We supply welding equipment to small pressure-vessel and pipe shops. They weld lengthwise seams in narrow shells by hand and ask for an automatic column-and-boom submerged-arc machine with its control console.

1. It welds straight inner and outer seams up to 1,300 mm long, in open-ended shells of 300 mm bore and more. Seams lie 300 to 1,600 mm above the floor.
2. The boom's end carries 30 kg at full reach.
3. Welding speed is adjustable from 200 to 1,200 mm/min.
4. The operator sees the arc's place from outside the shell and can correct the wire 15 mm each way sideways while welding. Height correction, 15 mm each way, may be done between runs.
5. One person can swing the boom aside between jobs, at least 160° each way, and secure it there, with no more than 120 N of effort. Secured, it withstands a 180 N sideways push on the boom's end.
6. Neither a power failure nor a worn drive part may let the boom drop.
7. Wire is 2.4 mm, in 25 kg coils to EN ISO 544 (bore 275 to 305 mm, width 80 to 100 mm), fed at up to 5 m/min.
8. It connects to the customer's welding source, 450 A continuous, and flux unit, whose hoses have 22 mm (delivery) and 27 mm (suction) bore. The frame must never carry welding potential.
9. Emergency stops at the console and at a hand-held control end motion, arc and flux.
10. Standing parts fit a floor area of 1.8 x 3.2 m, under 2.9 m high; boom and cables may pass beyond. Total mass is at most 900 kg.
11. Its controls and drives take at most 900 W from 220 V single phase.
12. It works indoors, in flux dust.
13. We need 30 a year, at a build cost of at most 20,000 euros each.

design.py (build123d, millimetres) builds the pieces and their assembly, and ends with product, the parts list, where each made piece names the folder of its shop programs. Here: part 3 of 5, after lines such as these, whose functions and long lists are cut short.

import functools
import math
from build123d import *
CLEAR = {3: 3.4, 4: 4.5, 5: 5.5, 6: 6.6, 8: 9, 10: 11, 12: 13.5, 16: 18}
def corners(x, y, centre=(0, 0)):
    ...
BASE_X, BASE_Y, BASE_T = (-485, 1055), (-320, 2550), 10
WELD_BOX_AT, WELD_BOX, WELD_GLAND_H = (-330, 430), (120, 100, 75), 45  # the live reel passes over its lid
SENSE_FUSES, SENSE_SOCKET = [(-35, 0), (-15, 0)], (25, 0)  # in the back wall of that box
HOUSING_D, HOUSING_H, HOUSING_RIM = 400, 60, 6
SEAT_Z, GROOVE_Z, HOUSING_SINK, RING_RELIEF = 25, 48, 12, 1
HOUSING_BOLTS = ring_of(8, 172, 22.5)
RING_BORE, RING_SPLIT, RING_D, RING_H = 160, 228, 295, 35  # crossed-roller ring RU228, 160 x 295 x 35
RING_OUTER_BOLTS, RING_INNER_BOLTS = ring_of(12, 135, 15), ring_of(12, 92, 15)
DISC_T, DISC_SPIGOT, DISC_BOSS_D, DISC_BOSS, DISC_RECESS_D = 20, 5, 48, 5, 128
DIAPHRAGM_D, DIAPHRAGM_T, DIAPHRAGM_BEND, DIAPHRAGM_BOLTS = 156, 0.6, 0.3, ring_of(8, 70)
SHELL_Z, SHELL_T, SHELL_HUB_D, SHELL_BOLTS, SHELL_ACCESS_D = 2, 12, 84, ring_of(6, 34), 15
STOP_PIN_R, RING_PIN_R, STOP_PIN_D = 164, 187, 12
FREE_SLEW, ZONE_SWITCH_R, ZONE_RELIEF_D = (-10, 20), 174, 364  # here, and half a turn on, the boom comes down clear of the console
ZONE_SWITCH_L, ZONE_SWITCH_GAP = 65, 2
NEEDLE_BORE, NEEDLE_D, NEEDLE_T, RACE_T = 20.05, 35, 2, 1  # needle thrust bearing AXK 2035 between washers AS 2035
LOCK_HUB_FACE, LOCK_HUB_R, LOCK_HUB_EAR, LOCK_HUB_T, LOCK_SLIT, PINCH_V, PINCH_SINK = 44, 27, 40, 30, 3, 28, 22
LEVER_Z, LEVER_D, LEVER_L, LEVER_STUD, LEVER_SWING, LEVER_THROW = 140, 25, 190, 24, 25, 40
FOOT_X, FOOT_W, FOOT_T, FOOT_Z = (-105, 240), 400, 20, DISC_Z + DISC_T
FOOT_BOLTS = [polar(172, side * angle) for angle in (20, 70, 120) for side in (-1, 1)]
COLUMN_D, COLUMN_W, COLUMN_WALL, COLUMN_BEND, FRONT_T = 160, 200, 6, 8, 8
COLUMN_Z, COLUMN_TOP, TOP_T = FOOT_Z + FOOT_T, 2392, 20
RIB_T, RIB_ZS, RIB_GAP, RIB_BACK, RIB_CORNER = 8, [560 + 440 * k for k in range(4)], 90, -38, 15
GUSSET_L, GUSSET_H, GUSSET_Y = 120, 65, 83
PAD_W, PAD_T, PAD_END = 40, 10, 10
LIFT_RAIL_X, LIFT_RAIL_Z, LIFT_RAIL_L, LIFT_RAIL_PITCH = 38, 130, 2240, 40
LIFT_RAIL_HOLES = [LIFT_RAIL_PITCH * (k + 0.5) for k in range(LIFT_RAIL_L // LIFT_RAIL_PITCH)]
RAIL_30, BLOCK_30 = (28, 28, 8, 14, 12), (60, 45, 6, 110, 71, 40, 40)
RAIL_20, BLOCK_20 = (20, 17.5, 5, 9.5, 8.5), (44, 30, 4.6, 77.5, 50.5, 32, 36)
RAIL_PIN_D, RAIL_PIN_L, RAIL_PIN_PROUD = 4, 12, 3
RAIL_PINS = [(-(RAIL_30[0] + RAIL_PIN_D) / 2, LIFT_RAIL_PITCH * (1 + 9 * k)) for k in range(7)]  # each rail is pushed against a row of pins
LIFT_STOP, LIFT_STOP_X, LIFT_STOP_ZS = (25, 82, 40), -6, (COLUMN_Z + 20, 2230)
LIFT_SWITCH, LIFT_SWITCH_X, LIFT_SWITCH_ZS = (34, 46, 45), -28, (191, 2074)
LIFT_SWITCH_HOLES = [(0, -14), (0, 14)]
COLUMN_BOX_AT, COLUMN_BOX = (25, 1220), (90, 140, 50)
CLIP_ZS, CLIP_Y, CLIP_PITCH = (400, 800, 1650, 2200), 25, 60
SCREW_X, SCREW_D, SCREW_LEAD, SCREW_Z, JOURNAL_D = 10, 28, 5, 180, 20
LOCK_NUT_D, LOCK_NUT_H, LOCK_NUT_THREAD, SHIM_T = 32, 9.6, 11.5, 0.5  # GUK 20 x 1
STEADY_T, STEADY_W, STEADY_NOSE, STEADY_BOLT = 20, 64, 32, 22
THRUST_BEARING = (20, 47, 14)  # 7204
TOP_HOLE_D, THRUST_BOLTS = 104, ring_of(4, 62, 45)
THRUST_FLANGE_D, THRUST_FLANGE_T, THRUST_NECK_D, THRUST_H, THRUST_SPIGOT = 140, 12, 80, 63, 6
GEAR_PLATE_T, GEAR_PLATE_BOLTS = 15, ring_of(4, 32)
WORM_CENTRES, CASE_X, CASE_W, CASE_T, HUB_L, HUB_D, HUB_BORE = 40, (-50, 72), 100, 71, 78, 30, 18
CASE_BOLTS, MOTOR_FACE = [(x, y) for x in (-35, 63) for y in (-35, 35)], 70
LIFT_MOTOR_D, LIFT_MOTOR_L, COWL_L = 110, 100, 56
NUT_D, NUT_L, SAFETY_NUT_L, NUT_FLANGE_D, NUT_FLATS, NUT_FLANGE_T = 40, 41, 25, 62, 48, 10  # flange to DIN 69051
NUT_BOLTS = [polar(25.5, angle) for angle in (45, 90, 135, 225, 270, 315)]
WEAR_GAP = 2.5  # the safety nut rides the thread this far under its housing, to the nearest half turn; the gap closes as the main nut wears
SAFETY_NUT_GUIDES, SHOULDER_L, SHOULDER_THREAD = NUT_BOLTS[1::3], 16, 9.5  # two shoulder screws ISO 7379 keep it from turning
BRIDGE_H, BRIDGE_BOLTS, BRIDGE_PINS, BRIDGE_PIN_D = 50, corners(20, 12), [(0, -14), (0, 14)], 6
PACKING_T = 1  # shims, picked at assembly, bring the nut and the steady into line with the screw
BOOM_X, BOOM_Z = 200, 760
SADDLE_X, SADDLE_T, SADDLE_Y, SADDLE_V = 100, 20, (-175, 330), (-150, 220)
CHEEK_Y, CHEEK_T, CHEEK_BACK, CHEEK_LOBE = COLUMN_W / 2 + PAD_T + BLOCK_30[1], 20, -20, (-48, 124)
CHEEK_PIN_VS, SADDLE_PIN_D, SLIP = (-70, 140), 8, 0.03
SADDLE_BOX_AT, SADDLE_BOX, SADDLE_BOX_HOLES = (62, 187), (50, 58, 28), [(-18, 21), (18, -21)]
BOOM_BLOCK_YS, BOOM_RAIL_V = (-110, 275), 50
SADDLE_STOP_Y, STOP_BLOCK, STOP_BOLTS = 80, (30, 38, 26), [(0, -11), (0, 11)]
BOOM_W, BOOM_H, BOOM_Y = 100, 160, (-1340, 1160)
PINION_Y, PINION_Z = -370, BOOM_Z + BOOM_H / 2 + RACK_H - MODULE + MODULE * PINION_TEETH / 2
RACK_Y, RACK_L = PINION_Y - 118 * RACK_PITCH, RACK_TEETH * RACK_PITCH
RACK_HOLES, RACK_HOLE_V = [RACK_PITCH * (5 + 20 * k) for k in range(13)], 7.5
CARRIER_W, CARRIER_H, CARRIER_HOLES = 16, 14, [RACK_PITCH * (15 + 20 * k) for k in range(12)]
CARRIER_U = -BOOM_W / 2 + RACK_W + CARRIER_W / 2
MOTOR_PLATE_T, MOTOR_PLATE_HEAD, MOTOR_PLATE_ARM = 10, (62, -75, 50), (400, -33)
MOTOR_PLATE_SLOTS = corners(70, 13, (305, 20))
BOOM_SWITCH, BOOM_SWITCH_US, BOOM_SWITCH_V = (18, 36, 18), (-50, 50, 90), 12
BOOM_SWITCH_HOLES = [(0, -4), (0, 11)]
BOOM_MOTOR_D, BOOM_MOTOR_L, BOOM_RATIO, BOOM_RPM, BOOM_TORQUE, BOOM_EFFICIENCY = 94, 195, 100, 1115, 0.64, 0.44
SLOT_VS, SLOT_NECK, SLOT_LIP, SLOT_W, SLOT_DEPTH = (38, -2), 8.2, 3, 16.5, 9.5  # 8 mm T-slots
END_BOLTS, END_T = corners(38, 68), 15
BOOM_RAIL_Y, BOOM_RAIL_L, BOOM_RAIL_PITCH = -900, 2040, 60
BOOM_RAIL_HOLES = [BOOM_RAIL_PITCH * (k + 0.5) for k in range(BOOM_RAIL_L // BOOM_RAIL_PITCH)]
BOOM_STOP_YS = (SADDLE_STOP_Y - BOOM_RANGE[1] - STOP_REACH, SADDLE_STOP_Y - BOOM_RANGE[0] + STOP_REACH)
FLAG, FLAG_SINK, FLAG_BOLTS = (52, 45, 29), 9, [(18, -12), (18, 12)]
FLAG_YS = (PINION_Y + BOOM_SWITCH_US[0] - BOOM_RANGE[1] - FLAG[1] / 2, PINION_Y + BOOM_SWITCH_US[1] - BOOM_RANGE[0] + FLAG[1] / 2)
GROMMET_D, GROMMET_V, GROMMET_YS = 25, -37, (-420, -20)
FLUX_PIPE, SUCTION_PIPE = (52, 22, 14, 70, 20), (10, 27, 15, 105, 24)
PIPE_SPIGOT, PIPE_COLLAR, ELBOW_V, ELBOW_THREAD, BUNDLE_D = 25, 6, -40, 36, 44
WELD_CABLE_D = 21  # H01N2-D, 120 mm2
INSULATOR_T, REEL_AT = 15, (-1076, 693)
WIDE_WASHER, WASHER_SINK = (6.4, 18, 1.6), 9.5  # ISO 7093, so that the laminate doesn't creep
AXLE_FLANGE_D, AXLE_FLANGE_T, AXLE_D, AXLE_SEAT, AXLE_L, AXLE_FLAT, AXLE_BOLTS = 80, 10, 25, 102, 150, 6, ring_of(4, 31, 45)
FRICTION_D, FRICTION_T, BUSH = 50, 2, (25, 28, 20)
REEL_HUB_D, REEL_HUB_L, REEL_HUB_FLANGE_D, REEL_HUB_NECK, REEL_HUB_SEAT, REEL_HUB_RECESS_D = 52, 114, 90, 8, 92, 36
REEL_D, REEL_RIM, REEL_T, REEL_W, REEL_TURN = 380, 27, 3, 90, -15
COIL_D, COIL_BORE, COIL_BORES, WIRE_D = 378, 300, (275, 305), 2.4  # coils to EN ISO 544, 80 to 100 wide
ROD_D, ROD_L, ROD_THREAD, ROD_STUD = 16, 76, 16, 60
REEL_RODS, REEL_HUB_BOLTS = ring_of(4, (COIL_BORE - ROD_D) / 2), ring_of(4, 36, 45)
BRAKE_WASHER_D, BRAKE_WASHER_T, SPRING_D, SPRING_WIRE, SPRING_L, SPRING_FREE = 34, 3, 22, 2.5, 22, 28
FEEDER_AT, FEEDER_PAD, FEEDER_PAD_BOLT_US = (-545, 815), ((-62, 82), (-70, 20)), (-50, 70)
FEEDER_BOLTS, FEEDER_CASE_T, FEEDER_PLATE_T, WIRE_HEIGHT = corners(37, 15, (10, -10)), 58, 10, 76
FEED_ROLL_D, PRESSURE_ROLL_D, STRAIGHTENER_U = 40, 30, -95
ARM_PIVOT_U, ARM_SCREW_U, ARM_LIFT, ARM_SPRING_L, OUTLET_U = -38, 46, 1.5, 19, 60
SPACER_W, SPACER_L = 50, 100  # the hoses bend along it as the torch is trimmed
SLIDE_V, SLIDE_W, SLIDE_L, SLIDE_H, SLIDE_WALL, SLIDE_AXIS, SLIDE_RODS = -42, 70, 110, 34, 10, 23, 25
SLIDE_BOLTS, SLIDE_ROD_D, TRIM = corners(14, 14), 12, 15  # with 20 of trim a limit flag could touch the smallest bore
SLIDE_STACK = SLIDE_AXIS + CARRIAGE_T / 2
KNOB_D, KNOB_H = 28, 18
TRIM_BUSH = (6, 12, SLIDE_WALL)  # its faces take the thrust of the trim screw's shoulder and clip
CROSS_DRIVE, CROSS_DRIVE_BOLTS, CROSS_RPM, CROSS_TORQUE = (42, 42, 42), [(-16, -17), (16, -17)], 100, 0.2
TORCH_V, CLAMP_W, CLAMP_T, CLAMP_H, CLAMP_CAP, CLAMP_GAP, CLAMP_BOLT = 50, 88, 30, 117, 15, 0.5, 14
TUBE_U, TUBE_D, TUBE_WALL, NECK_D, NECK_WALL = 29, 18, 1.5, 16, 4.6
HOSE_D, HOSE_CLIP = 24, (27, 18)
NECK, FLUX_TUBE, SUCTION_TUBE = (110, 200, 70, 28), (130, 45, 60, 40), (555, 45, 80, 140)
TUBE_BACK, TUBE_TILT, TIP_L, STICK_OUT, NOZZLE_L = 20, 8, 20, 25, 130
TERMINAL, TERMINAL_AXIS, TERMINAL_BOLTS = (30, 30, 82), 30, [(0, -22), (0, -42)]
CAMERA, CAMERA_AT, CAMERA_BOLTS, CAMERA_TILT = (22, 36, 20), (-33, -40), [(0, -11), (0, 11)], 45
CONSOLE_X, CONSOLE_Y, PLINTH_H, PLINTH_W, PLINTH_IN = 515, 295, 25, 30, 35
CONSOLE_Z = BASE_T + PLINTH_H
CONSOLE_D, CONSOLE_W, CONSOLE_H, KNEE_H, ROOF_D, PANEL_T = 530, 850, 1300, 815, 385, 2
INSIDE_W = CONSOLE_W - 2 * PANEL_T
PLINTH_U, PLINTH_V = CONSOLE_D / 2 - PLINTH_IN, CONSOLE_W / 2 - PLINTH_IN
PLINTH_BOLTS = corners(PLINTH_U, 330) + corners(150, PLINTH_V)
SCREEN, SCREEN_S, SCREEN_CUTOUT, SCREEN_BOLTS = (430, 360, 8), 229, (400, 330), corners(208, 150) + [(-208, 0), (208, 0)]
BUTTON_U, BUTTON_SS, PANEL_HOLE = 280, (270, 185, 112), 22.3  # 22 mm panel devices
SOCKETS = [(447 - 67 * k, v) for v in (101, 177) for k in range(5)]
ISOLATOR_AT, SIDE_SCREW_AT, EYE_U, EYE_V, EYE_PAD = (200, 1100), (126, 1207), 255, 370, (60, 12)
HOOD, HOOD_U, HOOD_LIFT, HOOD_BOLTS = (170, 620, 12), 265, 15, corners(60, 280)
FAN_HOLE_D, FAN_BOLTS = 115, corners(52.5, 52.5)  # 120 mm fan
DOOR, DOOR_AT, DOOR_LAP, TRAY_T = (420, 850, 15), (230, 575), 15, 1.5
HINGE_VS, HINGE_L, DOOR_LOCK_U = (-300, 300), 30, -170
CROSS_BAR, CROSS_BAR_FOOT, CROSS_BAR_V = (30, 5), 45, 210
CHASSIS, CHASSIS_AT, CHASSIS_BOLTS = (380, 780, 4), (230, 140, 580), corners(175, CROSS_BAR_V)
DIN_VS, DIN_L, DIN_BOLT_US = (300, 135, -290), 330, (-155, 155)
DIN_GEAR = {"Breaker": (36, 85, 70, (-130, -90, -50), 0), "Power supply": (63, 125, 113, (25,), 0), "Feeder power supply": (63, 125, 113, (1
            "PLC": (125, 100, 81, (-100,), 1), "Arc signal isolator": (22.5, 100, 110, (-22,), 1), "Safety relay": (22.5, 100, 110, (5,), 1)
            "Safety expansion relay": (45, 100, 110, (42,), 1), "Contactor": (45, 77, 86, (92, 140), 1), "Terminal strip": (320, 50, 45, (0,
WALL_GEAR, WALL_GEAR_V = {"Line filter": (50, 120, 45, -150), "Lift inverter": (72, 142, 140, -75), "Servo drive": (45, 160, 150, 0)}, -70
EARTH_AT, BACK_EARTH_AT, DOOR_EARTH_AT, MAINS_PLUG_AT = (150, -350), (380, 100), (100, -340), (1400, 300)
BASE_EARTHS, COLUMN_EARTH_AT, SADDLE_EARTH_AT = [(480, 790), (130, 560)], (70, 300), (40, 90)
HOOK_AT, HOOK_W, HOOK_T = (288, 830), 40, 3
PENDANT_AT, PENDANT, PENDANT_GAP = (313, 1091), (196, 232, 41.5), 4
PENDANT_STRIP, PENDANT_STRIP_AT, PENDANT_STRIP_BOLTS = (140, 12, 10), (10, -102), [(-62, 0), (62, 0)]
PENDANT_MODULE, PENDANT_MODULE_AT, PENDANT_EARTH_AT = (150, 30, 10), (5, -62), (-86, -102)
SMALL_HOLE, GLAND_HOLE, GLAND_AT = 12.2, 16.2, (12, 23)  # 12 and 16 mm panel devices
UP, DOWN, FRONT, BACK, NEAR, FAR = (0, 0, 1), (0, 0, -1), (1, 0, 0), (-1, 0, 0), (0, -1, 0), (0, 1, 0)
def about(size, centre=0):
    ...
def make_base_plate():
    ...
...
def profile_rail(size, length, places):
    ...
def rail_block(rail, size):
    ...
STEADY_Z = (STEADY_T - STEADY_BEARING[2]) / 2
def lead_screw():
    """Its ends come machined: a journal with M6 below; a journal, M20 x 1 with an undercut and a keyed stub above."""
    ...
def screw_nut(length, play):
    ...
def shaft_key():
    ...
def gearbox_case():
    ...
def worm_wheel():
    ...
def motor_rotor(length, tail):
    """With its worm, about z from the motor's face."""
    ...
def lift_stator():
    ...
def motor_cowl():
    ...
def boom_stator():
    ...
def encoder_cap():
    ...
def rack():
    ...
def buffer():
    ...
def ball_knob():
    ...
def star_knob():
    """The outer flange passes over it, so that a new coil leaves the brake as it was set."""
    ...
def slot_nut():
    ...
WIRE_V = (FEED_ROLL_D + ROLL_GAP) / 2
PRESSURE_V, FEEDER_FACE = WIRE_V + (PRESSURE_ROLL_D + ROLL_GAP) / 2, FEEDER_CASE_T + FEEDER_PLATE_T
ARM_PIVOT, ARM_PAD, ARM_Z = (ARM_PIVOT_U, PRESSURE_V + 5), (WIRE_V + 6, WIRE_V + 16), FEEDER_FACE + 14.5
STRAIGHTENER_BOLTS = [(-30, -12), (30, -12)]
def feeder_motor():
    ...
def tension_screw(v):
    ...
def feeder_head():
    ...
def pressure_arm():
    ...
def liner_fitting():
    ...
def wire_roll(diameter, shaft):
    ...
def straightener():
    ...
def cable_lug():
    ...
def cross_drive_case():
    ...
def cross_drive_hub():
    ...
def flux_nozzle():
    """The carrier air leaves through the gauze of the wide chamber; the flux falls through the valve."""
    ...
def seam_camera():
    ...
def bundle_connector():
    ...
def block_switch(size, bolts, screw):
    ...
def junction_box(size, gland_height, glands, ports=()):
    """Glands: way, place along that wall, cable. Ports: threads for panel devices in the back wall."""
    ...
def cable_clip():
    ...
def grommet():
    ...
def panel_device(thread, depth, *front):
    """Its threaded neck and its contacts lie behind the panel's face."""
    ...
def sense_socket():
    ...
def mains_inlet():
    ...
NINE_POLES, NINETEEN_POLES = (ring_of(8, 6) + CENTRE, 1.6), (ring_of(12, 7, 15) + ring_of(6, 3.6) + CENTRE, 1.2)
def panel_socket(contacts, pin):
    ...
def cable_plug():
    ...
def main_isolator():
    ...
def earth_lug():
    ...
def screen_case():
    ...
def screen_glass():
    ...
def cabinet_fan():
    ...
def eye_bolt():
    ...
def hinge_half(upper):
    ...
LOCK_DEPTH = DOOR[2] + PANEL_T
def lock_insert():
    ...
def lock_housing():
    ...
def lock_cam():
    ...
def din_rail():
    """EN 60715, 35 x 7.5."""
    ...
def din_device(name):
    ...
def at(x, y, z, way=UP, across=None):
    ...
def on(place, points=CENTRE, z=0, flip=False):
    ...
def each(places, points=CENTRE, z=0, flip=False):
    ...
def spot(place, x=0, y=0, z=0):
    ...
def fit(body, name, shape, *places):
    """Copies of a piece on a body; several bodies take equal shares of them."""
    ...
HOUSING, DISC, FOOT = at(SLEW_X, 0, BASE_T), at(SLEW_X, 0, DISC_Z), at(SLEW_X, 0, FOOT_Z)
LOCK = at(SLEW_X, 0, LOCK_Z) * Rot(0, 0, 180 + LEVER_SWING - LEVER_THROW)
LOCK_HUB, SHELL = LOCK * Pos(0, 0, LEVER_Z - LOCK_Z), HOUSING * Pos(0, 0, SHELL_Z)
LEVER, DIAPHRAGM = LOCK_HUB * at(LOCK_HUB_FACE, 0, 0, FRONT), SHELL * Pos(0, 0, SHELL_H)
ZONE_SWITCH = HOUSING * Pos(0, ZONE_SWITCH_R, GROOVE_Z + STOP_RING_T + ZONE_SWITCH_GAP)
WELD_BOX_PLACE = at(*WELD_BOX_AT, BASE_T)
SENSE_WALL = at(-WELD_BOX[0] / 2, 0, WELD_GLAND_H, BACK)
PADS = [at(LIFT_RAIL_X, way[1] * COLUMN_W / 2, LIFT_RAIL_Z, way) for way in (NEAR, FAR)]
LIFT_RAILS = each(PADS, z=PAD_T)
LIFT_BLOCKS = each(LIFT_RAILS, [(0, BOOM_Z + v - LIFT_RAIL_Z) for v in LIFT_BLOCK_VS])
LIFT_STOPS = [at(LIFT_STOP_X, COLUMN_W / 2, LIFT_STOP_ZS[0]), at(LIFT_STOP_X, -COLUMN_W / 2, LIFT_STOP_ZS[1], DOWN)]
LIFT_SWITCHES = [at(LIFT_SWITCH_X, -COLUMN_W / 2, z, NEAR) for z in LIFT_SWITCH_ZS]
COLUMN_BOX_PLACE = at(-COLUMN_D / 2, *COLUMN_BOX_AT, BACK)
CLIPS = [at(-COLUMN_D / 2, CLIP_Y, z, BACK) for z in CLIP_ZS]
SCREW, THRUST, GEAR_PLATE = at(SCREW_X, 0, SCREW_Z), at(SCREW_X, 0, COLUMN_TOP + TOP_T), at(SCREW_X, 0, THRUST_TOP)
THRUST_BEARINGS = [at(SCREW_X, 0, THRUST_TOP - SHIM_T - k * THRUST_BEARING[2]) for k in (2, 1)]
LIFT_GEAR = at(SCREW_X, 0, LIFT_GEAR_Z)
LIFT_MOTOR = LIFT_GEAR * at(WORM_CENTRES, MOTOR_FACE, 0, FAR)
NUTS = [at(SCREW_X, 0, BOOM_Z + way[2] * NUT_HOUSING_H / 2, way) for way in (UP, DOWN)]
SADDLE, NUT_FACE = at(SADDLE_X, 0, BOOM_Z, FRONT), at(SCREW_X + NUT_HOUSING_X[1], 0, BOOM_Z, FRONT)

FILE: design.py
NEAR_CHEEK, FAR_CHEEK = at(0, -CHEEK_Y, BOOM_Z, NEAR), at(0, CHEEK_Y, BOOM_Z, FAR)
SADDLE_BOXES = on(NEAR_CHEEK, [SADDLE_BOX_AT], CHEEK_T) + on(FAR_CHEEK, [(-SADDLE_BOX_AT[0], SADDLE_BOX_AT[1])], CHEEK_T)
MOTOR_PLATE = at(SADDLE_X + SADDLE_T, PINION_Y, PINION_Z, FRONT)
BOOM_GEAR = at(SADDLE_X + SADDLE_T - CASE_T / 2, PINION_Y, PINION_Z, BACK, DOWN)
BOOM_MOTOR = BOOM_GEAR * at(WORM_CENTRES, MOTOR_FACE, 0, FAR)
PINION = at(PINION_SHOULDER, PINION_Y, PINION_Z, FRONT, DOWN)
SHAFT_ENDS = on(SCREW, z=STEADY_Z, flip=True) + on(BOOM_GEAR, z=HUB_L / 2)
BOOM_SWITCHES = on(MOTOR_PLATE, [(u, BOOM_SWITCH_V) for u in BOOM_SWITCH_US], MOTOR_PLATE_T)
BOOM_BACK_X, BOOM_FACE_X, BOOM_TOP = BOOM_X - BOOM_W / 2, BOOM_X + BOOM_W / 2, BOOM_Z + BOOM_H / 2
BOOM_RAILS = [at(BOOM_BACK_X, BOOM_RAIL_Y, BOOM_Z + side * BOOM_RAIL_V, BACK, UP) for side in (-1, 1)]
STOP_BLOCKS = [at(SADDLE_X + SADDLE_T, SADDLE_STOP_Y, BOOM_Z, FRONT), at(BOOM_BACK_X, BOOM_STOP_YS[0], BOOM_Z, BACK, FAR), at(BOOM_BACK_X, BOOM_STOP_YS[1], BOOM_Z, BACK)]
RACK, CARRIER = at(BOOM_BACK_X, RACK_Y, BOOM_TOP, FRONT), at(BOOM_X + CARRIER_U, RACK_Y, BOOM_TOP)
FLAGS = [at(BOOM_X + CARRIER_U - FLAG_BOLTS[0][0], y, BOOM_TOP) for y in FLAG_YS]
TAIL, NOSE = at(BOOM_X, BOOM_Y[0], BOOM_Z, NEAR), at(BOOM_X, BOOM_Y[1], BOOM_Z, FAR)
REEL_PLATE, FEEDER_PLATE = at(BOOM_FACE_X, *REEL_AT, FRONT), at(BOOM_FACE_X, *FEEDER_AT, FRONT)
INSULATOR_SEATS = on(REEL_PLATE, REEL_PLATE_BOLTS, INSULATOR_T - WASHER_SINK) + on(FEEDER_PLATE, FEEDER_PAD_BOLTS, INSULATOR_T - WASHER_SINK)
AXLE_SEATS = on(REEL_PLATE, AXLE_BOLTS, WASHER_SINK, True)
AXLE, FEEDER = REEL_PLATE * Pos(0, 0, INSULATOR_T), FEEDER_PLATE * Pos(0, 0, INSULATOR_T)
REEL_HUB = AXLE * Pos(0, 0, AXLE_FLANGE_T + FRICTION_T) * Rot(0, 0, REEL_TURN)
COIL, BRAKE = REEL_HUB * Pos(0, 0, REEL_HUB_NECK), AXLE * Pos(0, 0, AXLE_FLANGE_T + FRICTION_T + REEL_HUB_SEAT)
STRAIGHTENER, OUTLET = FEEDER * Pos(STRAIGHTENER_U, WIRE_V, FEEDER_FACE), FEEDER * at(OUTLET_U, WIRE_V, WIRE_HEIGHT, FRONT)
ARM_SPRING = FEEDER * tension_screw(ARM_PAD[1]).location
HEAD_Y = BOOM_Y[1] + END_T + SPACER_L
SLIDES = [at(BOOM_X, HEAD_Y, BOOM_Z + SLIDE_V, FAR, UP), at(BOOM_X, HEAD_Y + SLIDE_STACK, BOOM_Z + SLIDE_V, FAR, FRONT)]
TRIM_SCREWS = [slide * at(0, SLIDE_WALL - SLIDE_L / 2, SLIDE_AXIS, FAR, UP) for slide in SLIDES]
CROSS_DRIVE_PLACE, TRIM_KNOB = SLIDES[0] * at(0, SLIDE_L / 2, SLIDE_AXIS, FAR), TRIM_SCREWS[1] * Pos(0, 0, SLIDE_L - SLIDE_WALL)
CLAMP_Y, TORCH_Z = HEAD_Y + 2 * SLIDE_STACK, BOOM_Z + TORCH_V
CLAMP, TORCH = at(BOOM_X, CLAMP_Y, TORCH_Z, FAR), at(BOOM_X, CLAMP_Y - TUBE_BACK, TORCH_Z)
CLAMP_SEATS, CAP_SEATS = on(CLAMP, CLAMP_FOOT_BOLTS, CLAMP_T - WASHER_SINK), on(CLAMP * at(0, CLAMP_CAP, CLAMP_T / 2, FAR), CLAMP_BOLTS)
TERMINAL_SEATS, CAMERA_PLACE = on(CLAMP, TERMINAL_BOLTS, CLAMP_SINK, True), CLAMP * Pos(*CAMERA_AT, CLAMP_T)
FLUX_PLACE, SUCTION_PLACE = [TORCH * Location((side * TUBE_U, 0, 0), (0, side * TUBE_TILT, 0)) for side in (-1, 1)]
TIP, NOZZLE = TORCH * tube_end(*NECK).location, FLUX_PLACE * tube_end(*FLUX_TUBE).location
HOSE_ENDS = on(TAIL, [(0, FLUX_PIPE[0]), (0, SUCTION_PIPE[0])], -PIPE_SPIGOT) + [TORCH * at(u, 0, 0, FAR) for u in (-TUBE_U, TUBE_U)]
TORCH_TERMINAL = at(BOOM_X, CLAMP_Y + CLAMP_T, TORCH_Z)
LUG = TORCH_TERMINAL * Pos(0, TERMINAL[1] / 2, TERMINAL_AXIS)
CONSOLE = at(CONSOLE_X, CONSOLE_Y, CONSOLE_Z)
FLOOR, ROOF, SLOPE_PLACE = CONSOLE * Pos(CONSOLE_D / 2, 0, 0), CONSOLE * Pos(0, 0, CONSOLE_H), CONSOLE * DESK.location
SOCKET_SIDE = CONSOLE * at(0, -INSIDE_W / 2, 0, NEAR)
SOCKET_PLACES = on(SOCKET_SIDE, SOCKETS, PANEL_T)
ISOLATOR = CONSOLE * at(ISOLATOR_AT[0], CONSOLE_W / 2, ISOLATOR_AT[1], FAR)
DESK_BUTTONS = on(SLOPE_PLACE, [(BUTTON_U, s) for s in BUTTON_SS])
DOOR_PLACE = CONSOLE * at(DOOR_AT[0], CONSOLE_W / 2 + DOOR[2], DOOR_AT[1], NEAR)
HINGES = [CONSOLE * Pos(DOOR_AT[0] + (DOOR[0] + DOOR[2]) / 2, (CONSOLE_W + DOOR[2]) / 2, DOOR_AT[1] + v) for v in HINGE_VS]
DOOR_LOCK = DOOR_PLACE * at(DOOR_LOCK_U, 0, 0, DOWN, NEAR)
PLATE = CONSOLE * at(*CHASSIS_AT, FAR)
PLATE_FACE = PLATE * Pos(0, 0, CHASSIS[2])
HOOD_PLACE = ROOF * Pos(HOOD_U, 0, 0)
CASE = SOCKET_SIDE * Pos(*PENDANT_AT, PANEL_T + PENDANT_GAP)
FACE = CASE * Pos(0, 0, PENDANT[2] + PANEL_T)
STRIP, BUS_MODULE = CASE * Pos(*PENDANT_STRIP_AT, TRAY_T), CASE * Pos(*PENDANT_MODULE_AT, TRAY_T)
EARTH_POINTS = [at(*BASE_EARTHS[0], BASE_T), at(*BASE_EARTHS[1], BASE_T, UP, BACK), at(-COLUMN_D / 2, *COLUMN_EARTH_AT, BACK), FAR_CHEEK * Pos(-SADDLE_EARTH_AT[0], SADDLE_EARTH_AT[1], CHEEK_T)]
EARTH_STUDS = [*on(PLATE_FACE, [EARTH_AT]), CONSOLE * at(0, *BACK_EARTH_AT, BACK), DOOR_PLACE * Pos(*DOOR_EARTH_AT, TRAY_T), CASE * at(*PENDANT_EARTH_AT, TRAY_T, UP, FAR)]
INNER_EARTH, LUG_STACK = CONSOLE * at(PANEL_T, *BACK_EARTH_AT, FRONT, NEAR), 1.6
STUD_GRIPS = (CHASSIS[2], PANEL_T + LUG_STACK, TRAY_T, TRAY_T)
POINT_BODIES, STUD_BODIES = ("base", "base", "column", "saddle"), ("base", "base", "door", "base")
GLAND = CASE * at(GLAND_AT[0], -PENDANT[1] / 2, GLAND_AT[1], NEAR)
BOTH_SLIDES, BOTH_TRIMS = ("boom", "cross carriage"), ("cross screw", "height screw")
# Glands of the boxes: way, place along that wall, cable
WELD_BOX_GLANDS = [(FAR, 0, BUNDLE_D), (NEAR, 0, WELD_CABLE_D), (FRONT, 30, 10)]
COLUMN_BOX_GLANDS = [(FAR, 24, 10), (FAR, 0, 6), (FAR, -24, 5), (NEAR, -30, 12), (NEAR, -8, 12), (NEAR, 12, 4), (NEAR, 28, 5), (BACK, -50, 8), (BACK, -32, 8), (BACK, -15, 5)]
# The bundle lies loose. Half a turn of the slew draws up to 5 m of it round the console, out of its loop behind the column
BUNDLE = [("boom", *spot(TAIL, 0, ELBOW_V - 36, END_T + 26)), ("boom", 175, -1370, 450), ("base", 125, -1320, 260),
          *[("base", *p) for p in ((115, -1245, 105), (225, -1150, 32), (340, -1108, 24), (680, -979, 24), (850, -760, 24), (835, -480, 33), (680, -340, 34), (480, -300, 33), (280, -295, 33),
                                   (50, -272, 33), (-120, -190, 33), (-205, -50, 33), (-215, 150, 33), (-200, 460, 33), (-190, 900, 33), (-160, 1290, 33), (-305, 1460, 33), (-450, 1290, 33),
                                   (-400, 900, 33), (-335, 620, 50), spot(WELD_BOX_PLACE, 0, WELD_BOX[1] / 2 + 14, WELD_GLAND_H))]]


def din_places(name):
    return on(PLATE_FACE, [(u, DIN_VS[DIN_GEAR[name][4]]) for u in DIN_GEAR[name][3]])


def wall_place(name):
    return PLATE_FACE * Pos(WALL_GEAR[name][3], WALL_GEAR_V, 0)


if __name__ == "__main__":
    assembly = Compound(children=[
        *fit("base", "Base plate", make_base_plate(), at(0, 0, 0)),  # Base plate
        *fit("base", "Slew housing", make_slew_housing(), HOUSING),  # Slew housing
        *fit("base", "Housing screw", cap_screw(8, 45), on(HOUSING, HOUSING_BOLTS, GROOVE_Z - HOUSING_SINK)),  # Housing screw
        *fit("base", "Slewing ring outer", slewing_ring(True), on(HOUSING, z=SEAT_Z)),  # Slewing ring outer
        *fit("column", "Slewing ring inner", slewing_ring(False), on(HOUSING, z=SEAT_Z)),  # Slewing ring inner
        *fit("base", "Ring screw", cap_screw(10, 40), on(HOUSING, RING_OUTER_BOLTS, SEAT_Z + RING_H - 11)),  # Ring screw
        *fit("base", "Stop ring pin", dowel(STOP_PIN_D, 30), on(HOUSING, [(0, -RING_PIN_R)], HOUSING_H - 30)),  # Stop ring pin
        *fit("stop ring", "Stop ring", make_stop_ring(), on(HOUSING, z=GROOVE_Z)),  # Stop ring
        *fit("column", "Clamp shell", make_clamp_shell(), SHELL),  # Clamp shell
        *fit("column", "Lock diaphragm", make_lock_diaphragm(), DIAPHRAGM),  # Lock diaphragm
        *fit("column", "Diaphragm screw", cap_screw(6, 12), on(DIAPHRAGM, DIAPHRAGM_BOLTS, 0, True)),  # Diaphragm screw
        *fit("column", "Shell screw", cap_screw(8, 16), on(DIAPHRAGM, SHELL_BOLTS, DIAPHRAGM_T)),  # Shell screw
        *fit("column", "Cover disc", make_cover_disc(), DISC),  # Cover disc
        *fit("column", "Disc screw", cap_screw(10, 25), on(DISC, RING_INNER_BOLTS, DISC_T - 11)),  # Disc screw
        *fit("column", "Slew stop pin", dowel(STOP_PIN_D, 30), on(DISC, [(0, -STOP_PIN_R)], -12)),  # Slew stop pin

        *fit(("column", "slew lock"), "Thrust washer", ring(NEEDLE_BORE, NEEDLE_D, RACE_T), on(LOCK, z=-NEEDLE_T - 2 * RACE_T), on(LOCK, z=-RACE_T)),  # Thrust washer
        *fit("slew lock", "Needle thrust bearing", ring(NEEDLE_BORE, NEEDLE_D, NEEDLE_T), on(LOCK, z=-NEEDLE_T - RACE_T)),  # Needle thrust bearing
        *fit("slew lock", "Lock bolt", make_lock_bolt(), LOCK),  # Lock bolt
        *fit("slew lock", "Lock hub", make_lock_hub(), LOCK_HUB),  # Lock hub
        *fit("slew lock", "Pinch screw", cap_screw(8, 40), on(LEVER, [(PINCH_V, 0)], -PINCH_SINK)),  # Pinch screw
        *fit("slew lock", "Lock lever", make_lock_lever(), LEVER),  # Lock lever
        *fit("slew lock", "Ball knob", ball_knob(), on(LEVER, z=LEVER_L)),  # Ball knob
        *fit("base", "Welding cable box", junction_box(WELD_BOX, WELD_GLAND_H, WELD_BOX_GLANDS, [*SENSE_FUSES, SENSE_SOCKET]), WELD_BOX_PLACE),  # Welding cable box
        *fit("base", "Cable box screw", cap_screw(5, 12), on(WELD_BOX_PLACE, box_feet(WELD_BOX), 4)),  # Cable box screw
        *fit("base", "Arc sense fuse", panel_device(12, 32, (16, 0, 3), (13, 3, 12)), on(WELD_BOX_PLACE * SENSE_WALL, SENSE_FUSES)),  # Arc sense fuse
        *fit("base", "Work sense socket", sense_socket(), on(WELD_BOX_PLACE * SENSE_WALL, [SENSE_SOCKET])),  # Work sense socket

        *fit("column", "Foot plate", make_foot_plate(), FOOT),  # Foot plate
        *fit("column", "Foot screw", cap_screw(12, 35), on(FOOT, FOOT_BOLTS, FOOT_T)),  # Foot screw
        *fit("column", "Slew zone switch", stepped((12, 0, ZONE_SWITCH_L)), ZONE_SWITCH),  # Slew zone switch
        *fit("column", "Switch nut", ring(12, 17, 4), on(FOOT, [(0, ZONE_SWITCH_R)], FOOT_T)),  # Switch nut
        *fit("column", "Column shell", make_column_shell(), at(0, 0, COLUMN_Z)),  # Column shell
        *fit("column", "Column front", make_column_front(), at(COLUMN_D / 2 - FRONT_T, 0, COLUMN_Z, FRONT)),  # Column front
        *fit("column", "Column rib", make_column_rib(), [at(0, 0, z) for z in RIB_ZS]),  # Column rib
        *fit("column", "Gusset", make_gusset(), [at(COLUMN_D / 2, side * GUSSET_Y + FRONT_T / 2, COLUMN_Z, NEAR) for side in (-1, 1)]),  # Gusset
        *fit("column", "Rail pad", make_rail_pad(), PADS),  # Rail pad
        *fit("column", "Rail pin", dowel(RAIL_PIN_D, RAIL_PIN_L), each(PADS, RAIL_PINS, PAD_T + RAIL_PIN_PROUD - RAIL_PIN_L)),  # Rail pin
        *fit("column", "Top plate", make_top_plate(), at(SCREW_X, 0, COLUMN_TOP)),  # Top plate
        *fit("column", "Lift stop", make_lift_stop(), LIFT_STOPS),  # Lift stop
        *fit("column", "Lift stop screw", button_screw(6, 6), [stop * at(0, LIFT_STOP[1], 0, FAR) for stop in LIFT_STOPS]),  # Lift stop screw
        *fit("column", "Lift buffer", buffer(), each(LIFT_STOPS, [(0, CHEEK_Y + CHEEK_T / 2 - COLUMN_W / 2)], LIFT_STOP[2] / 2)),  # Lift buffer
        *fit("column", "Lift rail", profile_rail(RAIL_30, LIFT_RAIL_L, LIFT_RAIL_HOLES), LIFT_RAILS),  # Lift rail
        *fit("column", "Lift rail screw", cap_screw(8, 25), each(LIFT_RAILS, [(0, v) for v in LIFT_RAIL_HOLES], RAIL_30[1] - RAIL_30[4])),  # Lift rail screw
        *fit("column", "Lift limit switch", block_switch(LIFT_SWITCH, LIFT_SWITCH_HOLES, 5), LIFT_SWITCHES),  # Lift limit switch
        *fit("column", "Lift switch screw", cap_screw(5, 45), each(LIFT_SWITCHES, LIFT_SWITCH_HOLES, LIFT_SWITCH[2] - 6)),  # Lift switch screw
        *fit("column", "Column junction box", junction_box(COLUMN_BOX, COLUMN_BOX[2] / 2, COLUMN_BOX_GLANDS), COLUMN_BOX_PLACE),  # Column junction box
        *fit("column", "Cable clip", cable_clip(), CLIPS),  # Cable clip
        *fit("column", "Clip screw", cap_screw(5, 10), on(COLUMN_BOX_PLACE, box_feet(COLUMN_BOX), 4), each(CLIPS, [(u, 0) for u in about(CLIP_PITCH)], 3)),  # Clip screw

        *fit("column", "Steady block", make_steady_block(), SCREW),  # Steady block
        *fit("column", "Steady shim", make_steady_shim(), at(COLUMN_WALL - COLUMN_D / 2, 0, SCREW_Z + STEADY_T / 2, FRONT)),  # Steady shim
        *fit("column", "Steady screw", cap_screw(8, 20), [at(-COLUMN_D / 2, y, SCREW_Z + STEADY_T / 2, BACK) for y in (-STEADY_BOLT, STEADY_BOLT)]),  # Steady screw
        *fit("column", "Steady bearing outer", steady_bearing(True), on(SCREW, z=STEADY_Z)),  # Steady bearing outer
        *fit("lift screw", "Steady bearing inner", steady_bearing(False), on(SCREW, z=STEADY_Z)),  # Steady bearing inner
        *fit("lift screw", "Lead screw", lead_screw(), SCREW),  # Lead screw
        *fit("column", "Thrust housing", make_thrust_housing(), THRUST),  # Thrust housing
        *fit("column", "Thrust housing screw", cap_screw(8, 25), on(THRUST, THRUST_BOLTS, THRUST_FLANGE_T)),  # Thrust housing screw
        *fit("column", "Thrust bearing outer", ring(33.1, *THRUST_BEARING[1:]), THRUST_BEARINGS),  # Thrust bearing outer
        *fit("lift screw", "Thrust bearing inner", ring(JOURNAL_D, 33, THRUST_BEARING[2]), THRUST_BEARINGS),  # Thrust bearing inner
        *fit("lift screw", "Bearing lock nut", shaft_nut(), on(GEAR_PLATE, z=-SHIM_T)),  # Bearing lock nut
        *fit("column", "Bearing shim", ring(37, THRUST_BEARING[1] - 0.2, SHIM_T), on(GEAR_PLATE, z=-SHIM_T)),  # Bearing shim
        *fit("lift screw", "Lift key", shaft_key(), LIFT_GEAR),  # Lift key
        *fit("column", "Gearbox plate", make_gearbox_plate(), GEAR_PLATE),  # Gearbox plate
        *fit("column", "Gearbox plate screw", cap_screw(6, 20), on(GEAR_PLATE, GEAR_PLATE_BOLTS, GEAR_PLATE_T - 6.5)),  # Gearbox plate screw
        *fit("column", "Lift gearbox case", gearbox_case(), LIFT_GEAR),  # Lift gearbox case
        *fit("lift screw", "Lift worm wheel", worm_wheel(), LIFT_GEAR),  # Lift worm wheel
        *fit("column", "Lift motor stator", lift_stator(), LIFT_MOTOR),  # Lift motor stator
        *fit("lift rotor", "Lift motor rotor", motor_rotor(LIFT_MOTOR_L, 48), LIFT_MOTOR),  # Lift motor rotor
        *fit("column", "Lift brake", ring(15.06, 84, 32), on(LIFT_MOTOR, z=LIFT_MOTOR_L)),  # Lift brake
        *fit("column", "Lift encoder", ring(15.06, 50, 20), on(LIFT_MOTOR, z=LIFT_MOTOR_L + 32)),  # Lift encoder
        *fit("column", "Lift motor cowl", motor_cowl(), on(LIFT_MOTOR, z=LIFT_MOTOR_L)),  # Lift motor cowl
        *fit("column", "Lift gearbox screw", cap_screw(6, 80), on(LIFT_GEAR, CASE_BOLTS, CASE_T / 2)),  # Lift gearbox screw

        *fit("saddle", "Nut housing", make_nut_housing(), at(SCREW_X, 0, BOOM_Z)),  # Nut housing
        *fit("saddle", "Lead nut", screw_nut(NUT_L, 0.06), NUTS[0]),  # Lead nut
        *fit("saddle", "Safety nut", screw_nut(SAFETY_NUT_L, 0.6), on(NUTS[1], z=WEAR_GAP)),  # Safety nut
        *fit("saddle", "Nut screw", cap_screw(6, 20), on(NUTS[0], NUT_BOLTS, NUT_FLANGE_T)),  # Nut screw
        *fit("saddle", "Shoulder screw", shoulder_screw(), on(NUTS[1], SAFETY_NUT_GUIDES, SHOULDER_L)),  # Shoulder screw
        *fit("saddle", "Nut bridge", make_nut_bridge(), on(NUT_FACE, z=PACKING_T)),  # Nut bridge
        *fit("saddle", "Bridge shim", make_bridge_shim(), NUT_FACE),  # Bridge shim
        *fit("saddle", "Bridge pin", dowel(BRIDGE_PIN_D, 24), on(NUT_FACE, BRIDGE_PINS, -9)),  # Bridge pin
        *fit("saddle", "Bridge screw", cap_screw(8, 70), on(SADDLE, BRIDGE_BOLTS, SADDLE_T - 13)),  # Bridge screw
        *fit("saddle", "Lift block", rail_block(RAIL_30, BLOCK_30), LIFT_BLOCKS),  # Lift block
        *fit("saddle", "Near cheek", make_near_cheek(), NEAR_CHEEK),  # Near cheek
        *fit("saddle", "Far cheek", make_far_cheek(), FAR_CHEEK),  # Far cheek
        *fit("saddle", "Lift block screw", cap_screw(8, 20), each(LIFT_BLOCKS, corners(BLOCK_30[5] / 2, BLOCK_30[6] / 2), BLOCK_30[1] + CHEEK_T - 9)),  # Lift block screw
        *fit("saddle", "Saddle plate", make_saddle_plate(), SADDLE),  # Saddle plate
        *fit("saddle", "Cheek screw", cap_screw(8, 25), on(SADDLE, CHEEK_BOLTS, SADDLE_T - 9)),  # Cheek screw
        *fit("saddle", "Cheek pin", dowel(SADDLE_PIN_D, 30), on(SADDLE, CHEEK_PINS, -14)),  # Cheek pin
        *fit("saddle", "Block pin", dowel(SADDLE_PIN_D, 24), on(SADDLE, BLOCK_PINS, SADDLE_T - 16)),  # Block pin
        *fit("saddle", "Boom block", rail_block(RAIL_20, BLOCK_20), each(BOOM_RAILS, [(0, y - BOOM_RAIL_Y) for y in BOOM_BLOCK_YS])),  # Boom block
        *fit("saddle", "Boom block screw", cap_screw(5, 20), on(SADDLE, BOOM_BLOCK_BOLTS, 5.5, True)),  # Boom block screw
        *fit("saddle", "Saddle junction box", block_switch(SADDLE_BOX, SADDLE_BOX_HOLES, 4), SADDLE_BOXES[0]),  # Saddle junction box
        *fit("saddle", "Saddle cable grip", block_switch(SADDLE_BOX, [(-u, v) for u, v in SADDLE_BOX_HOLES], 4), SADDLE_BOXES[1]),  # Saddle cable grip
        *fit("saddle", "Saddle box screw", cap_screw(4, 35), on(SADDLE_BOXES[0], SADDLE_BOX_HOLES, SADDLE_BOX[2]), on(SADDLE_BOXES[1], [(-u, v) for u, v in SADDLE_BOX_HOLES], SADDLE_BOX[2])),  # Saddle box screw
        *fit("saddle", "Motor plate", make_motor_plate(), MOTOR_PLATE),  # Motor plate
        *fit("saddle", "Motor plate washer", ring(8.4, 16, 1.6, "ISO7089 M8"), on(MOTOR_PLATE, MOTOR_PLATE_SLOTS, MOTOR_PLATE_T)),  # Motor plate washer
        *fit("saddle", "Motor plate screw", cap_screw(8, 25), on(MOTOR_PLATE, MOTOR_PLATE_SLOTS, MOTOR_PLATE_T + 1.6)),  # Motor plate screw
        *fit("saddle", "Boom gearbox case", gearbox_case(), BOOM_GEAR),  # Boom gearbox case
        *fit("pinion", "Boom worm wheel", worm_wheel(), BOOM_GEAR),  # Boom worm wheel
        *fit("saddle", "Boom motor stator", boom_stator(), BOOM_MOTOR),  # Boom motor stator
        *fit("boom rotor", "Boom motor rotor", motor_rotor(BOOM_MOTOR_L - 35, 20), BOOM_MOTOR),  # Boom motor rotor
        *fit("saddle", "Boom encoder", ring(15.06, 50, 22), on(BOOM_MOTOR, z=BOOM_MOTOR_L - 35)),  # Boom encoder
        *fit("saddle", "Boom motor cap", encoder_cap(), on(BOOM_MOTOR, z=BOOM_MOTOR_L - 35)),  # Boom motor cap
        *fit("saddle", "Boom gearbox screw", cap_screw(6, 80), on(BOOM_GEAR, CASE_BOLTS, CASE_T / 2)),  # Boom gearbox screw
        *fit("pinion", "Pinion shaft", make_pinion_shaft(), PINION),  # Pinion shaft
        *fit("pinion", "Pinion key", shaft_key(), on(PINION, z=-HUB_L / 2)),  # Pinion key
        *fit(("lift screw", "pinion"), "End washer", ring(CLEAR[6], 26, 3), SHAFT_ENDS),  # End washer
        *fit(("lift screw", "pinion"), "End screw with thread lock", cap_screw(6, 16), each(SHAFT_ENDS, z=3)),  # End screw with thread lock
        *fit("saddle", "Boom limit switch", block_switch(BOOM_SWITCH, BOOM_SWITCH_HOLES, 4), BOOM_SWITCHES),  # Boom limit switch
        *fit("saddle", "Boom switch screw", cap_screw(4, 25), each(BOOM_SWITCHES, BOOM_SWITCH_HOLES, BOOM_SWITCH[2])),  # Boom switch screw
        *fit(("saddle", "boom", "boom"), "Stop block", make_stop_block(), STOP_BLOCKS),  # Stop block
        *fit(("saddle", "boom", "boom"), "Stop screw", cap_screw(6, 30), each(STOP_BLOCKS, STOP_BOLTS, STOP_BLOCK[2] - 7)),  # Stop screw

        *fit("boom", "Boom", make_boom(), at(BOOM_X, 0, BOOM_Z)),  # Boom
        *fit("boom", "Boom buffer", buffer(), [stop * at(STOP_BLOCK[0] / 2, 0, STOP_BLOCK[2] / 2, FRONT) for stop in STOP_BLOCKS[1:]]),  # Boom buffer
        *fit("boom", "Boom rail", profile_rail(RAIL_20, BOOM_RAIL_L, BOOM_RAIL_HOLES), BOOM_RAILS),  # Boom rail
        *fit("boom", "Boom rail screw", cap_screw(5, 20), each(BOOM_RAILS, [(0, v) for v in BOOM_RAIL_HOLES], RAIL_20[1] - RAIL_20[4])),  # Boom rail screw
        *fit("boom", "Rack carrier", make_rack_carrier(), CARRIER),  # Rack carrier
        *fit("boom", "Carrier screw", cap_screw(5, 25), on(CARRIER, [(0, v) for v in CARRIER_HOLES], CARRIER_H)),  # Carrier screw
        *fit("boom", "Rack", rack(), RACK),  # Rack
        *fit("boom", "Rack screw", cap_screw(5, 25), on(RACK, [(u, RACK_HOLE_V) for u in RACK_HOLES], 5.5, True)),  # Rack screw
        *fit("boom", "Limit flag", make_limit_flag(), FLAGS),  # Limit flag
        *fit("boom", "Flag screw", cap_screw(5, 30), each(FLAGS, FLAG_BOLTS, FLAG[2] - FLAG_SINK)),  # Flag screw
        *fit("boom", "Grommet", grommet(), [at(BOOM_FACE_X, y, BOOM_Z + GROMMET_V, FRONT) for y in GROMMET_YS]),  # Grommet
        *fit("boom", "Tail plate", make_tail_plate(), TAIL),  # Tail plate
        *fit("boom", "Nose plate", make_nose_plate(), NOSE),  # Nose plate
        *fit("boom", "End plate screw", cap_screw(8, 20), each([TAIL, NOSE], END_BOLTS, END_T - 8.5)),  # End plate screw
        *fit("boom", "Flux pipe", make_flux_pipe(), on(TAIL, [(0, FLUX_PIPE[0])], END_T)),  # Flux pipe
        *fit("boom", "Suction pipe", make_suction_pipe(), on(TAIL, [(0, SUCTION_PIPE[0])], END_T)),  # Suction pipe
        *fit("boom", "Bundle connector", bundle_connector(), on(TAIL, [(0, ELBOW_V)], END_T)),  # Bundle connector

        *fit("boom", "Slot nut", slot_nut(), on(REEL_PLATE, REEL_PLATE_BOLTS, -SLOT_LIP), on(FEEDER_PLATE, FEEDER_PAD_BOLTS, -SLOT_LIP)),  # Slot nut
        *fit("boom", "Reel insulator", make_reel_insulator(), REEL_PLATE),  # Reel insulator
        *fit("boom", "Feeder insulator", make_feeder_insulator(), FEEDER_PLATE),  # Feeder insulator
        *fit("boom", "Insulator screw", cap_screw(6, 16), each(INSULATOR_SEATS, z=WIDE_WASHER[2])),  # Insulator screw
        *fit("boom", "Insulator washer", ring(*WIDE_WASHER), INSULATOR_SEATS),  # Insulator washer
        *fit("boom", "Reel axle", make_reel_axle(), AXLE),  # Reel axle
        *fit("boom", "Axle screw", button_screw(6, 16), each(AXLE_SEATS, z=WIDE_WASHER[2])),  # Axle screw
        *fit("boom", "Axle washer", ring(*WIDE_WASHER), AXLE_SEATS),  # Axle washer
        *fit("boom", "Friction washer", ring(AXLE_D + 0.2, FRICTION_D, FRICTION_T), on(AXLE, z=AXLE_FLANGE_T)),  # Friction washer
        *fit("reel", "Reel hub", make_reel_hub(), REEL_HUB),  # Reel hub
        *fit("reel", "Reel bush", ring(*BUSH), on(REEL_HUB, z=BUSH[2] + 1, flip=True), on(REEL_HUB, z=REEL_HUB_SEAT - BUSH[2] - 3)),  # Reel bush
        *fit("reel", "Reel flange", make_reel_flange(), on(COIL, z=-REEL_T), on(COIL, z=REEL_W)),  # Reel flange
        *fit("reel", "Reel hub screw with thread lock", button_screw(5, 10), on(COIL, REEL_HUB_BOLTS, -REEL_T, True)),  # Reel hub screw with thread lock
        *fit("reel", "Reel rod", make_reel_rod(), on(COIL, REEL_RODS)),  # Reel rod
        *fit("reel", "Reel rod screw with thread lock", button_screw(8, 16), on(COIL, REEL_RODS, -REEL_T - 1.6, True)),  # Reel rod screw with thread lock
        *fit("reel", "Reel washer", ring(8.4, 16, 1.6, "ISO7089 M8"), on(COIL, REEL_RODS, -REEL_T, True), on(COIL, REEL_RODS, REEL_W + REEL_T)),  # Reel washer
        *fit("reel", "Reel stud with thread lock", threaded_rod(8, ROD_STUD), on(COIL, REEL_RODS, ROD_L - ROD_THREAD + 2 + ROD_STUD)),  # Reel stud with thread lock
        *fit("reel", "Wire coil", ring(COIL_BORE, COIL_D, REEL_W), COIL),  # Wire coil
        *fit("reel", "Wing nut", wing_nut(), on(COIL, REEL_RODS, REEL_W + REEL_T + 1.6)),  # Wing nut
        *fit("boom", "Brake washer", make_brake_washer(), BRAKE),  # Brake washer
        *fit("boom", "Brake spring", make_brake_spring(), on(BRAKE, z=BRAKE_WASHER_T)),  # Brake spring
        *fit("boom", "Brake knob", star_knob(), on(BRAKE, z=BRAKE_WASHER_T + SPRING_L)),  # Brake knob
        *fit("boom", "Feeder motor", feeder_motor(), FEEDER),  # Feeder motor
        *fit("boom", "Feeder head", feeder_head(), FEEDER),  # Feeder head
        *fit("feed roll", "Feed roll", wire_roll(FEED_ROLL_D, True), FEEDER),  # Feed roll
        *fit("pressure roll", "Pressure roll", wire_roll(PRESSURE_ROLL_D, False), on(FEEDER, [(0, PRESSURE_V)])),  # Pressure roll
        *fit("pressure arm", "Pressure arm", pressure_arm(), FEEDER),  # Pressure arm
        *fit("boom", "Pressure spring", ring(8, 12, ARM_SPRING_L), ARM_SPRING),  # Pressure spring
        *fit(("boom", "torch"), "Liner fitting", liner_fitting(), OUTLET, TORCH * at(0, 0, 0, NEAR)),  # Liner fitting
        *fit("boom", "Feeder screw", cap_screw(6, 80), on(FEEDER, FEEDER_BOLTS, FEEDER_FACE)),  # Feeder screw
        *fit("boom", "Wire straightener", straightener(), STRAIGHTENER),  # Wire straightener
        *fit("boom", "Straightener screw", cap_screw(5, 25), on(STRAIGHTENER, STRAIGHTENER_BOLTS, 16)),  # Straightener screw

        *fit("boom", "Head spacer", make_head_spacer(), on(NOSE, [(0, SLIDE_V)], END_T)),  # Head spacer
        *fit("boom", "Spacer screw with thread lock", cap_screw(5, 20), on(NOSE, [(u, SLIDE_V + v) for u, v in SLIDE_BOLTS], 5.5, True)),  # Spacer screw with thread lock
        *fit(BOTH_SLIDES, "Slide base", make_slide_base(), SLIDES),  # Slide base
        *fit(BOTH_SLIDES, "Slide base screw with thread lock", cap_screw(5, 12), each(SLIDES, SLIDE_BOLTS, SLIDE_WALL - 5.5)),  # Slide base screw with thread lock
        *fit(BOTH_SLIDES, "Slide rod", stepped((SLIDE_ROD_D, 0, SLIDE_L)), [slide * at(u, -SLIDE_L / 2, SLIDE_AXIS, FAR) for slide in SLIDES for u, _ in SLIDE_ROD_PLACES]),  # Slide rod
        *fit(("cross carriage", "torch"), "Slide carriage", make_slide_carriage(), each(SLIDES, z=SLIDE_AXIS)),  # Slide carriage
        *fit(BOTH_SLIDES, "Trim bush", ring(*TRIM_BUSH), each(TRIM_SCREWS, z=-SLIDE_WALL)),  # Trim bush
        *fit(BOTH_TRIMS, "Trim screw", make_trim_screw(), TRIM_SCREWS),  # Trim screw
        *fit(BOTH_TRIMS, "Trim clip", open_clip(5, 11, 0.7, 4.1, "DIN6799 5"), each(TRIM_SCREWS, z=-SLIDE_WALL - 0.85)),  # Trim clip
        *fit("boom", "Cross drive case", cross_drive_case(), CROSS_DRIVE_PLACE),  # Cross drive case
        *fit("cross screw", "Cross drive hub", cross_drive_hub(), CROSS_DRIVE_PLACE),  # Cross drive hub
        *fit("boom", "Cross drive screw", cap_screw(4, 50), on(CROSS_DRIVE_PLACE, CROSS_DRIVE_BOLTS, CROSS_DRIVE[2])),  # Cross drive screw
        *fit("height screw", "Trim knob", make_trim_knob(), TRIM_KNOB),  # Trim knob
        *fit("height screw", "Knob screw", set_screw(), TRIM_KNOB * at(13, 0, KNOB_H / 2, FRONT)),  # Knob screw
        *fit("torch", "Torch clamp", make_torch_clamp(), CLAMP),  # Torch clamp
        *fit("torch", "Torch clamp screw", cap_screw(5, 30), each(CLAMP_SEATS, z=1.2)),  # Torch clamp screw
        *fit("torch", "Torch clamp washer", ring(5.3, 15, 1.2), CLAMP_SEATS),  # Torch clamp washer
        *fit("torch", "Torch clamp cap", make_torch_clamp_cap(), CLAMP),  # Torch clamp cap
        *fit("torch", "Clamp cap screw", cap_screw(5, 30), CAP_SEATS),  # Clamp cap screw
        *fit("torch", "Torch neck", make_torch_neck(), TORCH),  # Torch neck
        *fit("torch", "Contact tip", stepped((8, -10, 0), (12, 0, TIP_L - 8), (9, TIP_L - 8, TIP_L), bore=WIRE_D + 0.2), TIP),  # Contact tip
        *fit("torch", "Torch terminal", make_torch_terminal(), TORCH_TERMINAL),  # Torch terminal
        *fit("torch", "Terminal spring washer", ring(6.4, 14, 1.5), TERMINAL_SEATS),  # Terminal spring washer
        *fit("torch", "Terminal screw", cap_screw(6, 30), each(TERMINAL_SEATS, z=1.5)),  # Terminal screw
        *fit("torch", "Seam camera", seam_camera(), CAMERA_PLACE),  # Seam camera
        *fit("torch", "Camera screw", cap_screw(4, 25), on(CLAMP, CAMERA_FOOT_BOLTS, CLAMP_SINK, True)),  # Camera screw
        *fit("torch", "Cable lug", cable_lug(), LUG),  # Cable lug
        *fit("torch", "Lug spring washer", ring(10.5, 23, 2.5), on(LUG, z=4)),  # Lug spring washer
        *fit("torch", "Lug screw", cap_screw(10, 18), on(LUG, z=6.5)),  # Lug screw
        *fit("torch", "Flux tube", make_flux_tube(), FLUX_PLACE),  # Flux tube
        *fit("torch", "Flux nozzle", flux_nozzle(), NOZZLE),  # Flux nozzle
        *fit("torch", "Suction tube", make_suction_tube(), SUCTION_PLACE),  # Suction tube
        *fit(("boom", "torch"), "Hose clip", ring(TUBE_D, *HOSE_CLIP), HOSE_ENDS),  # Hose clip

        *fit("base", "Plinth bar", make_plinth_bar(), on(FLOOR, [(-PLINTH_U, 0), (PLINTH_U, 0)], -PLINTH_H)),  # Plinth bar
        *fit("base", "Plinth tie", make_plinth_tie(), on(FLOOR, [(0, -PLINTH_V), (0, PLINTH_V)], -PLINTH_H)),  # Plinth tie

        *fit("base", "Plinth screw", cap_screw(8, 35), on(FLOOR, PLINTH_BOLTS, PANEL_T)),  # Plinth screw
        *fit("base", "Console floor", make_console_floor(), FLOOR),  # Console floor
        *fit("base", "Console front", make_console_front(), CONSOLE),  # Console front
        *fit("base", "Socket side", make_socket_side(), SOCKET_SIDE),  # Socket side
        *fit("base", "Isolator side", make_isolator_side(), CONSOLE * at(0, CONSOLE_W / 2, 0, NEAR)),  # Isolator side
        *fit("base", "Console back", make_console_back(), CONSOLE * at(0, 0, 0, FRONT)),  # Console back
        *fit("base", "Cross bar", make_cross_bar(), on(PLATE, [(0, -CROSS_BAR_V), (0, CROSS_BAR_V)], flip=True)),  # Cross bar
        *fit("base", "Eye pad", make_eye_pad(), [ROOF * at(x, y, EYE_PAD_Z, UP, BACK if y < 0 else FRONT) for x, y in EYES]),  # Eye pad
        *fit("base", "Eye gusset", make_gusset(), [ROOF * at(EYE_U - 22 - way[0] * FRONT_T / 2, -way[0] * INSIDE_W / 2, EYE_PAD_Z, way, DOWN) for way in (FRONT, BACK)]),  # Eye gusset
        *fit("base", "Lifting eye", eye_bolt(), on(ROOF, EYES)),  # Lifting eye
        *fit("base", "Cable hook", make_cable_hook(), SOCKET_SIDE * at(*HOOK_AT, PANEL_T, BACK, UP)),  # Cable hook
        *fit("base", "Side screw", button_screw(5, 10), on(SOCKET_SIDE, [SIDE_SCREW_AT], PANEL_T)),  # Side screw
        *fit("base", "Side nut", hex_nut(5), on(SOCKET_SIDE, [SIDE_SCREW_AT], 0, True)),  # Side nut
        *fit("base", "Hinge pin half", hinge_half(False), [place * Rot(0, 0, -90) for place in HINGES]),  # Hinge pin half
        *fit("door", "Hinge eye half", hinge_half(True), [place * Rot(0, 0, 180) for place in HINGES]),  # Hinge eye half
        *fit("door", "Door", make_door(), DOOR_PLACE),  # Door
        *fit("door", "Door lock housing", lock_housing(), DOOR_LOCK),  # Door lock housing
        *fit("door", "Door lock nut", ring(22, 30, 5), on(DOOR_LOCK, z=-TRAY_T, flip=True)),  # Door lock nut
        *fit("door lock", "Door lock insert", lock_insert(), DOOR_LOCK),  # Door lock insert
        *fit("door lock", "Door lock cam", lock_cam(), on(DOOR_LOCK, z=-LOCK_DEPTH)),  # Door lock cam
        *fit("door lock", "Cam screw", button_screw(5, 10), on(DOOR_LOCK, z=-LOCK_DEPTH - 3, flip=True)),  # Cam screw
        *fit("base", "Cabinet fan", cabinet_fan(), on(HOOD_PLACE, z=-PANEL_T, flip=True)),  # Cabinet fan
        *fit("base", "Fan screw", button_screw(4, 12), on(HOOD_PLACE, FAN_BOLTS)),  # Fan screw
        *fit("base", "Hood pillar", pillar(4, HOOD_LIFT), on(HOOD_PLACE, HOOD_BOLTS)),  # Hood pillar
        *fit("base", "Fan hood", make_fan_hood(), on(HOOD_PLACE, z=HOOD_LIFT + TRAY_T, flip=True)),  # Fan hood
        *fit("base", "Hood pillar screw", button_screw(4, 8), on(HOOD_PLACE, HOOD_BOLTS, -PANEL_T, True)),  # Hood pillar screw
        *fit("base", "Hood screw", button_screw(4, 8), on(HOOD_PLACE, HOOD_BOLTS, HOOD_LIFT + TRAY_T)),  # Hood screw
        *fit("base", "Screen case", screen_case(), on(SLOPE_PLACE, [(0, SCREEN_S)])),  # Screen case
        *fit("base", "Screen glass", screen_glass(), on(SLOPE_PLACE, [(0, SCREEN_S)])),  # Screen glass
        *fit("base", "Screen screw", button_screw(4, 8), on(SLOPE_PLACE, [(u, SCREEN_S + v) for u, v in SCREEN_BOLTS], -PANEL_T, True)),  # Screen screw
        *fit("base", "Power lamp", panel_device(22, 45, (29, 0, 8), (25, 8, 18)), DESK_BUTTONS[0]),  # Power lamp
        *fit("base", "Reset button", panel_device(22, 45, (29, 0, 10), (22, 10, 13)), DESK_BUTTONS[1]),  # Reset button
        *fit("base", "Emergency stop button", panel_device(22, 45, (29, 0, 10), (20, 10, 20), (40, 20, 32)), DESK_BUTTONS[2]),  # Emergency stop button
        *fit("base", "Main isolator", main_isolator(), ISOLATOR),  # Main isolator
        *fit("base", "Mains inlet", mains_inlet(), SOCKET_PLACES[0]),  # Mains inlet
        *fit("base", "Socket", panel_socket(*NINE_POLES), SOCKET_PLACES[1]),  # Socket
        *fit("base", "Signal socket", panel_socket(*NINETEEN_POLES), SOCKET_PLACES[2:5]),  # Signal socket
        *fit("base", "Accessory socket", panel_socket(*NINE_POLES), SOCKET_PLACES[5:]),  # Accessory socket
        *fit("base", "Mains coupler", cable_plug(), on(SOCKET_PLACES[0], z=3)),  # Mains coupler
        *fit("base", "Plug", cable_plug(), on(SOCKET_PLACES[1], z=3)),  # Plug
        *fit("base", "Signal plug", cable_plug(), each(SOCKET_PLACES[2:5], z=3)),  # Signal plug
        *fit("base", "Mains plug", stepped((12, 0, 20), (36, 20, 55)), at(*MAINS_PLUG_AT, 18, FAR)),  # Mains plug
        *fit("base", "Panel nut", ring(22, 30, 5), each([*DESK_BUTTONS, ISOLATOR, *SOCKET_PLACES], z=-PANEL_T, flip=True)),  # Panel nut

        *fit("base", "Mounting plate", make_mounting_plate(), PLATE),  # Mounting plate
        *fit("base", "Mounting plate screw", cap_screw(6, 10), on(PLATE_FACE, CHASSIS_BOLTS)),  # Mounting plate screw
        *fit((*POINT_BODIES, *STUD_BODIES, "base"), "Earth toothed washer", ring(5.3, 10, 0.6), EARTH_POINTS, EARTH_STUDS, INNER_EARTH),  # Earth toothed washer
        *fit((*POINT_BODIES, *STUD_BODIES, "base"), "Earth lug", earth_lug(), each([*EARTH_POINTS, *EARTH_STUDS, INNER_EARTH], z=0.6)),  # Earth lug
        *fit(POINT_BODIES, "Earth screw", cap_screw(5, 10), each(EARTH_POINTS, z=LUG_STACK)),  # Earth screw
        *fit(STUD_BODIES, "Earth stud", button_screw(5, 12), *[on(stud, z=-grip, flip=True) for stud, grip in zip(EARTH_STUDS, STUD_GRIPS)]),  # Earth stud
        *fit(STUD_BODIES, "Earth nut", hex_nut(5), each(EARTH_STUDS, z=LUG_STACK)),  # Earth nut
        *fit("base", "DIN rail", din_rail(), on(PLATE_FACE, [(0, v) for v in DIN_VS])),  # DIN rail
        *fit("base", "Gear screw with thread lock", button_screw(4, 8), on(PLATE_FACE, DIN_BOLTS, 1), on(PLATE_FACE, WALL_GEAR_BOLTS, 3)),  # Gear screw with thread lock
        *fit("base", "Breaker", din_device("Breaker"), din_places("Breaker")),  # Breaker
        *fit("base", "Power supply", din_device("Power supply"), din_places("Power supply")),  # Power supply
        *fit("base", "Feeder power supply", din_device("Feeder power supply"), din_places("Feeder power supply")),  # Feeder power supply
        *fit("base", "Safety relay", din_device("Safety relay"), din_places("Safety relay")),  # Safety relay
        *fit("base", "Safety expansion relay", din_device("Safety expansion relay"), din_places("Safety expansion relay")),  # Safety expansion relay
        *fit("base", "Contactor", din_device("Contactor"), din_places("Contactor")),  # Contactor
        *fit("base", "PLC", din_device("PLC"), din_places("PLC")),  # PLC
        *fit("base", "Arc signal isolator", din_device("Arc signal isolator"), din_places("Arc signal isolator")),  # Arc signal isolator
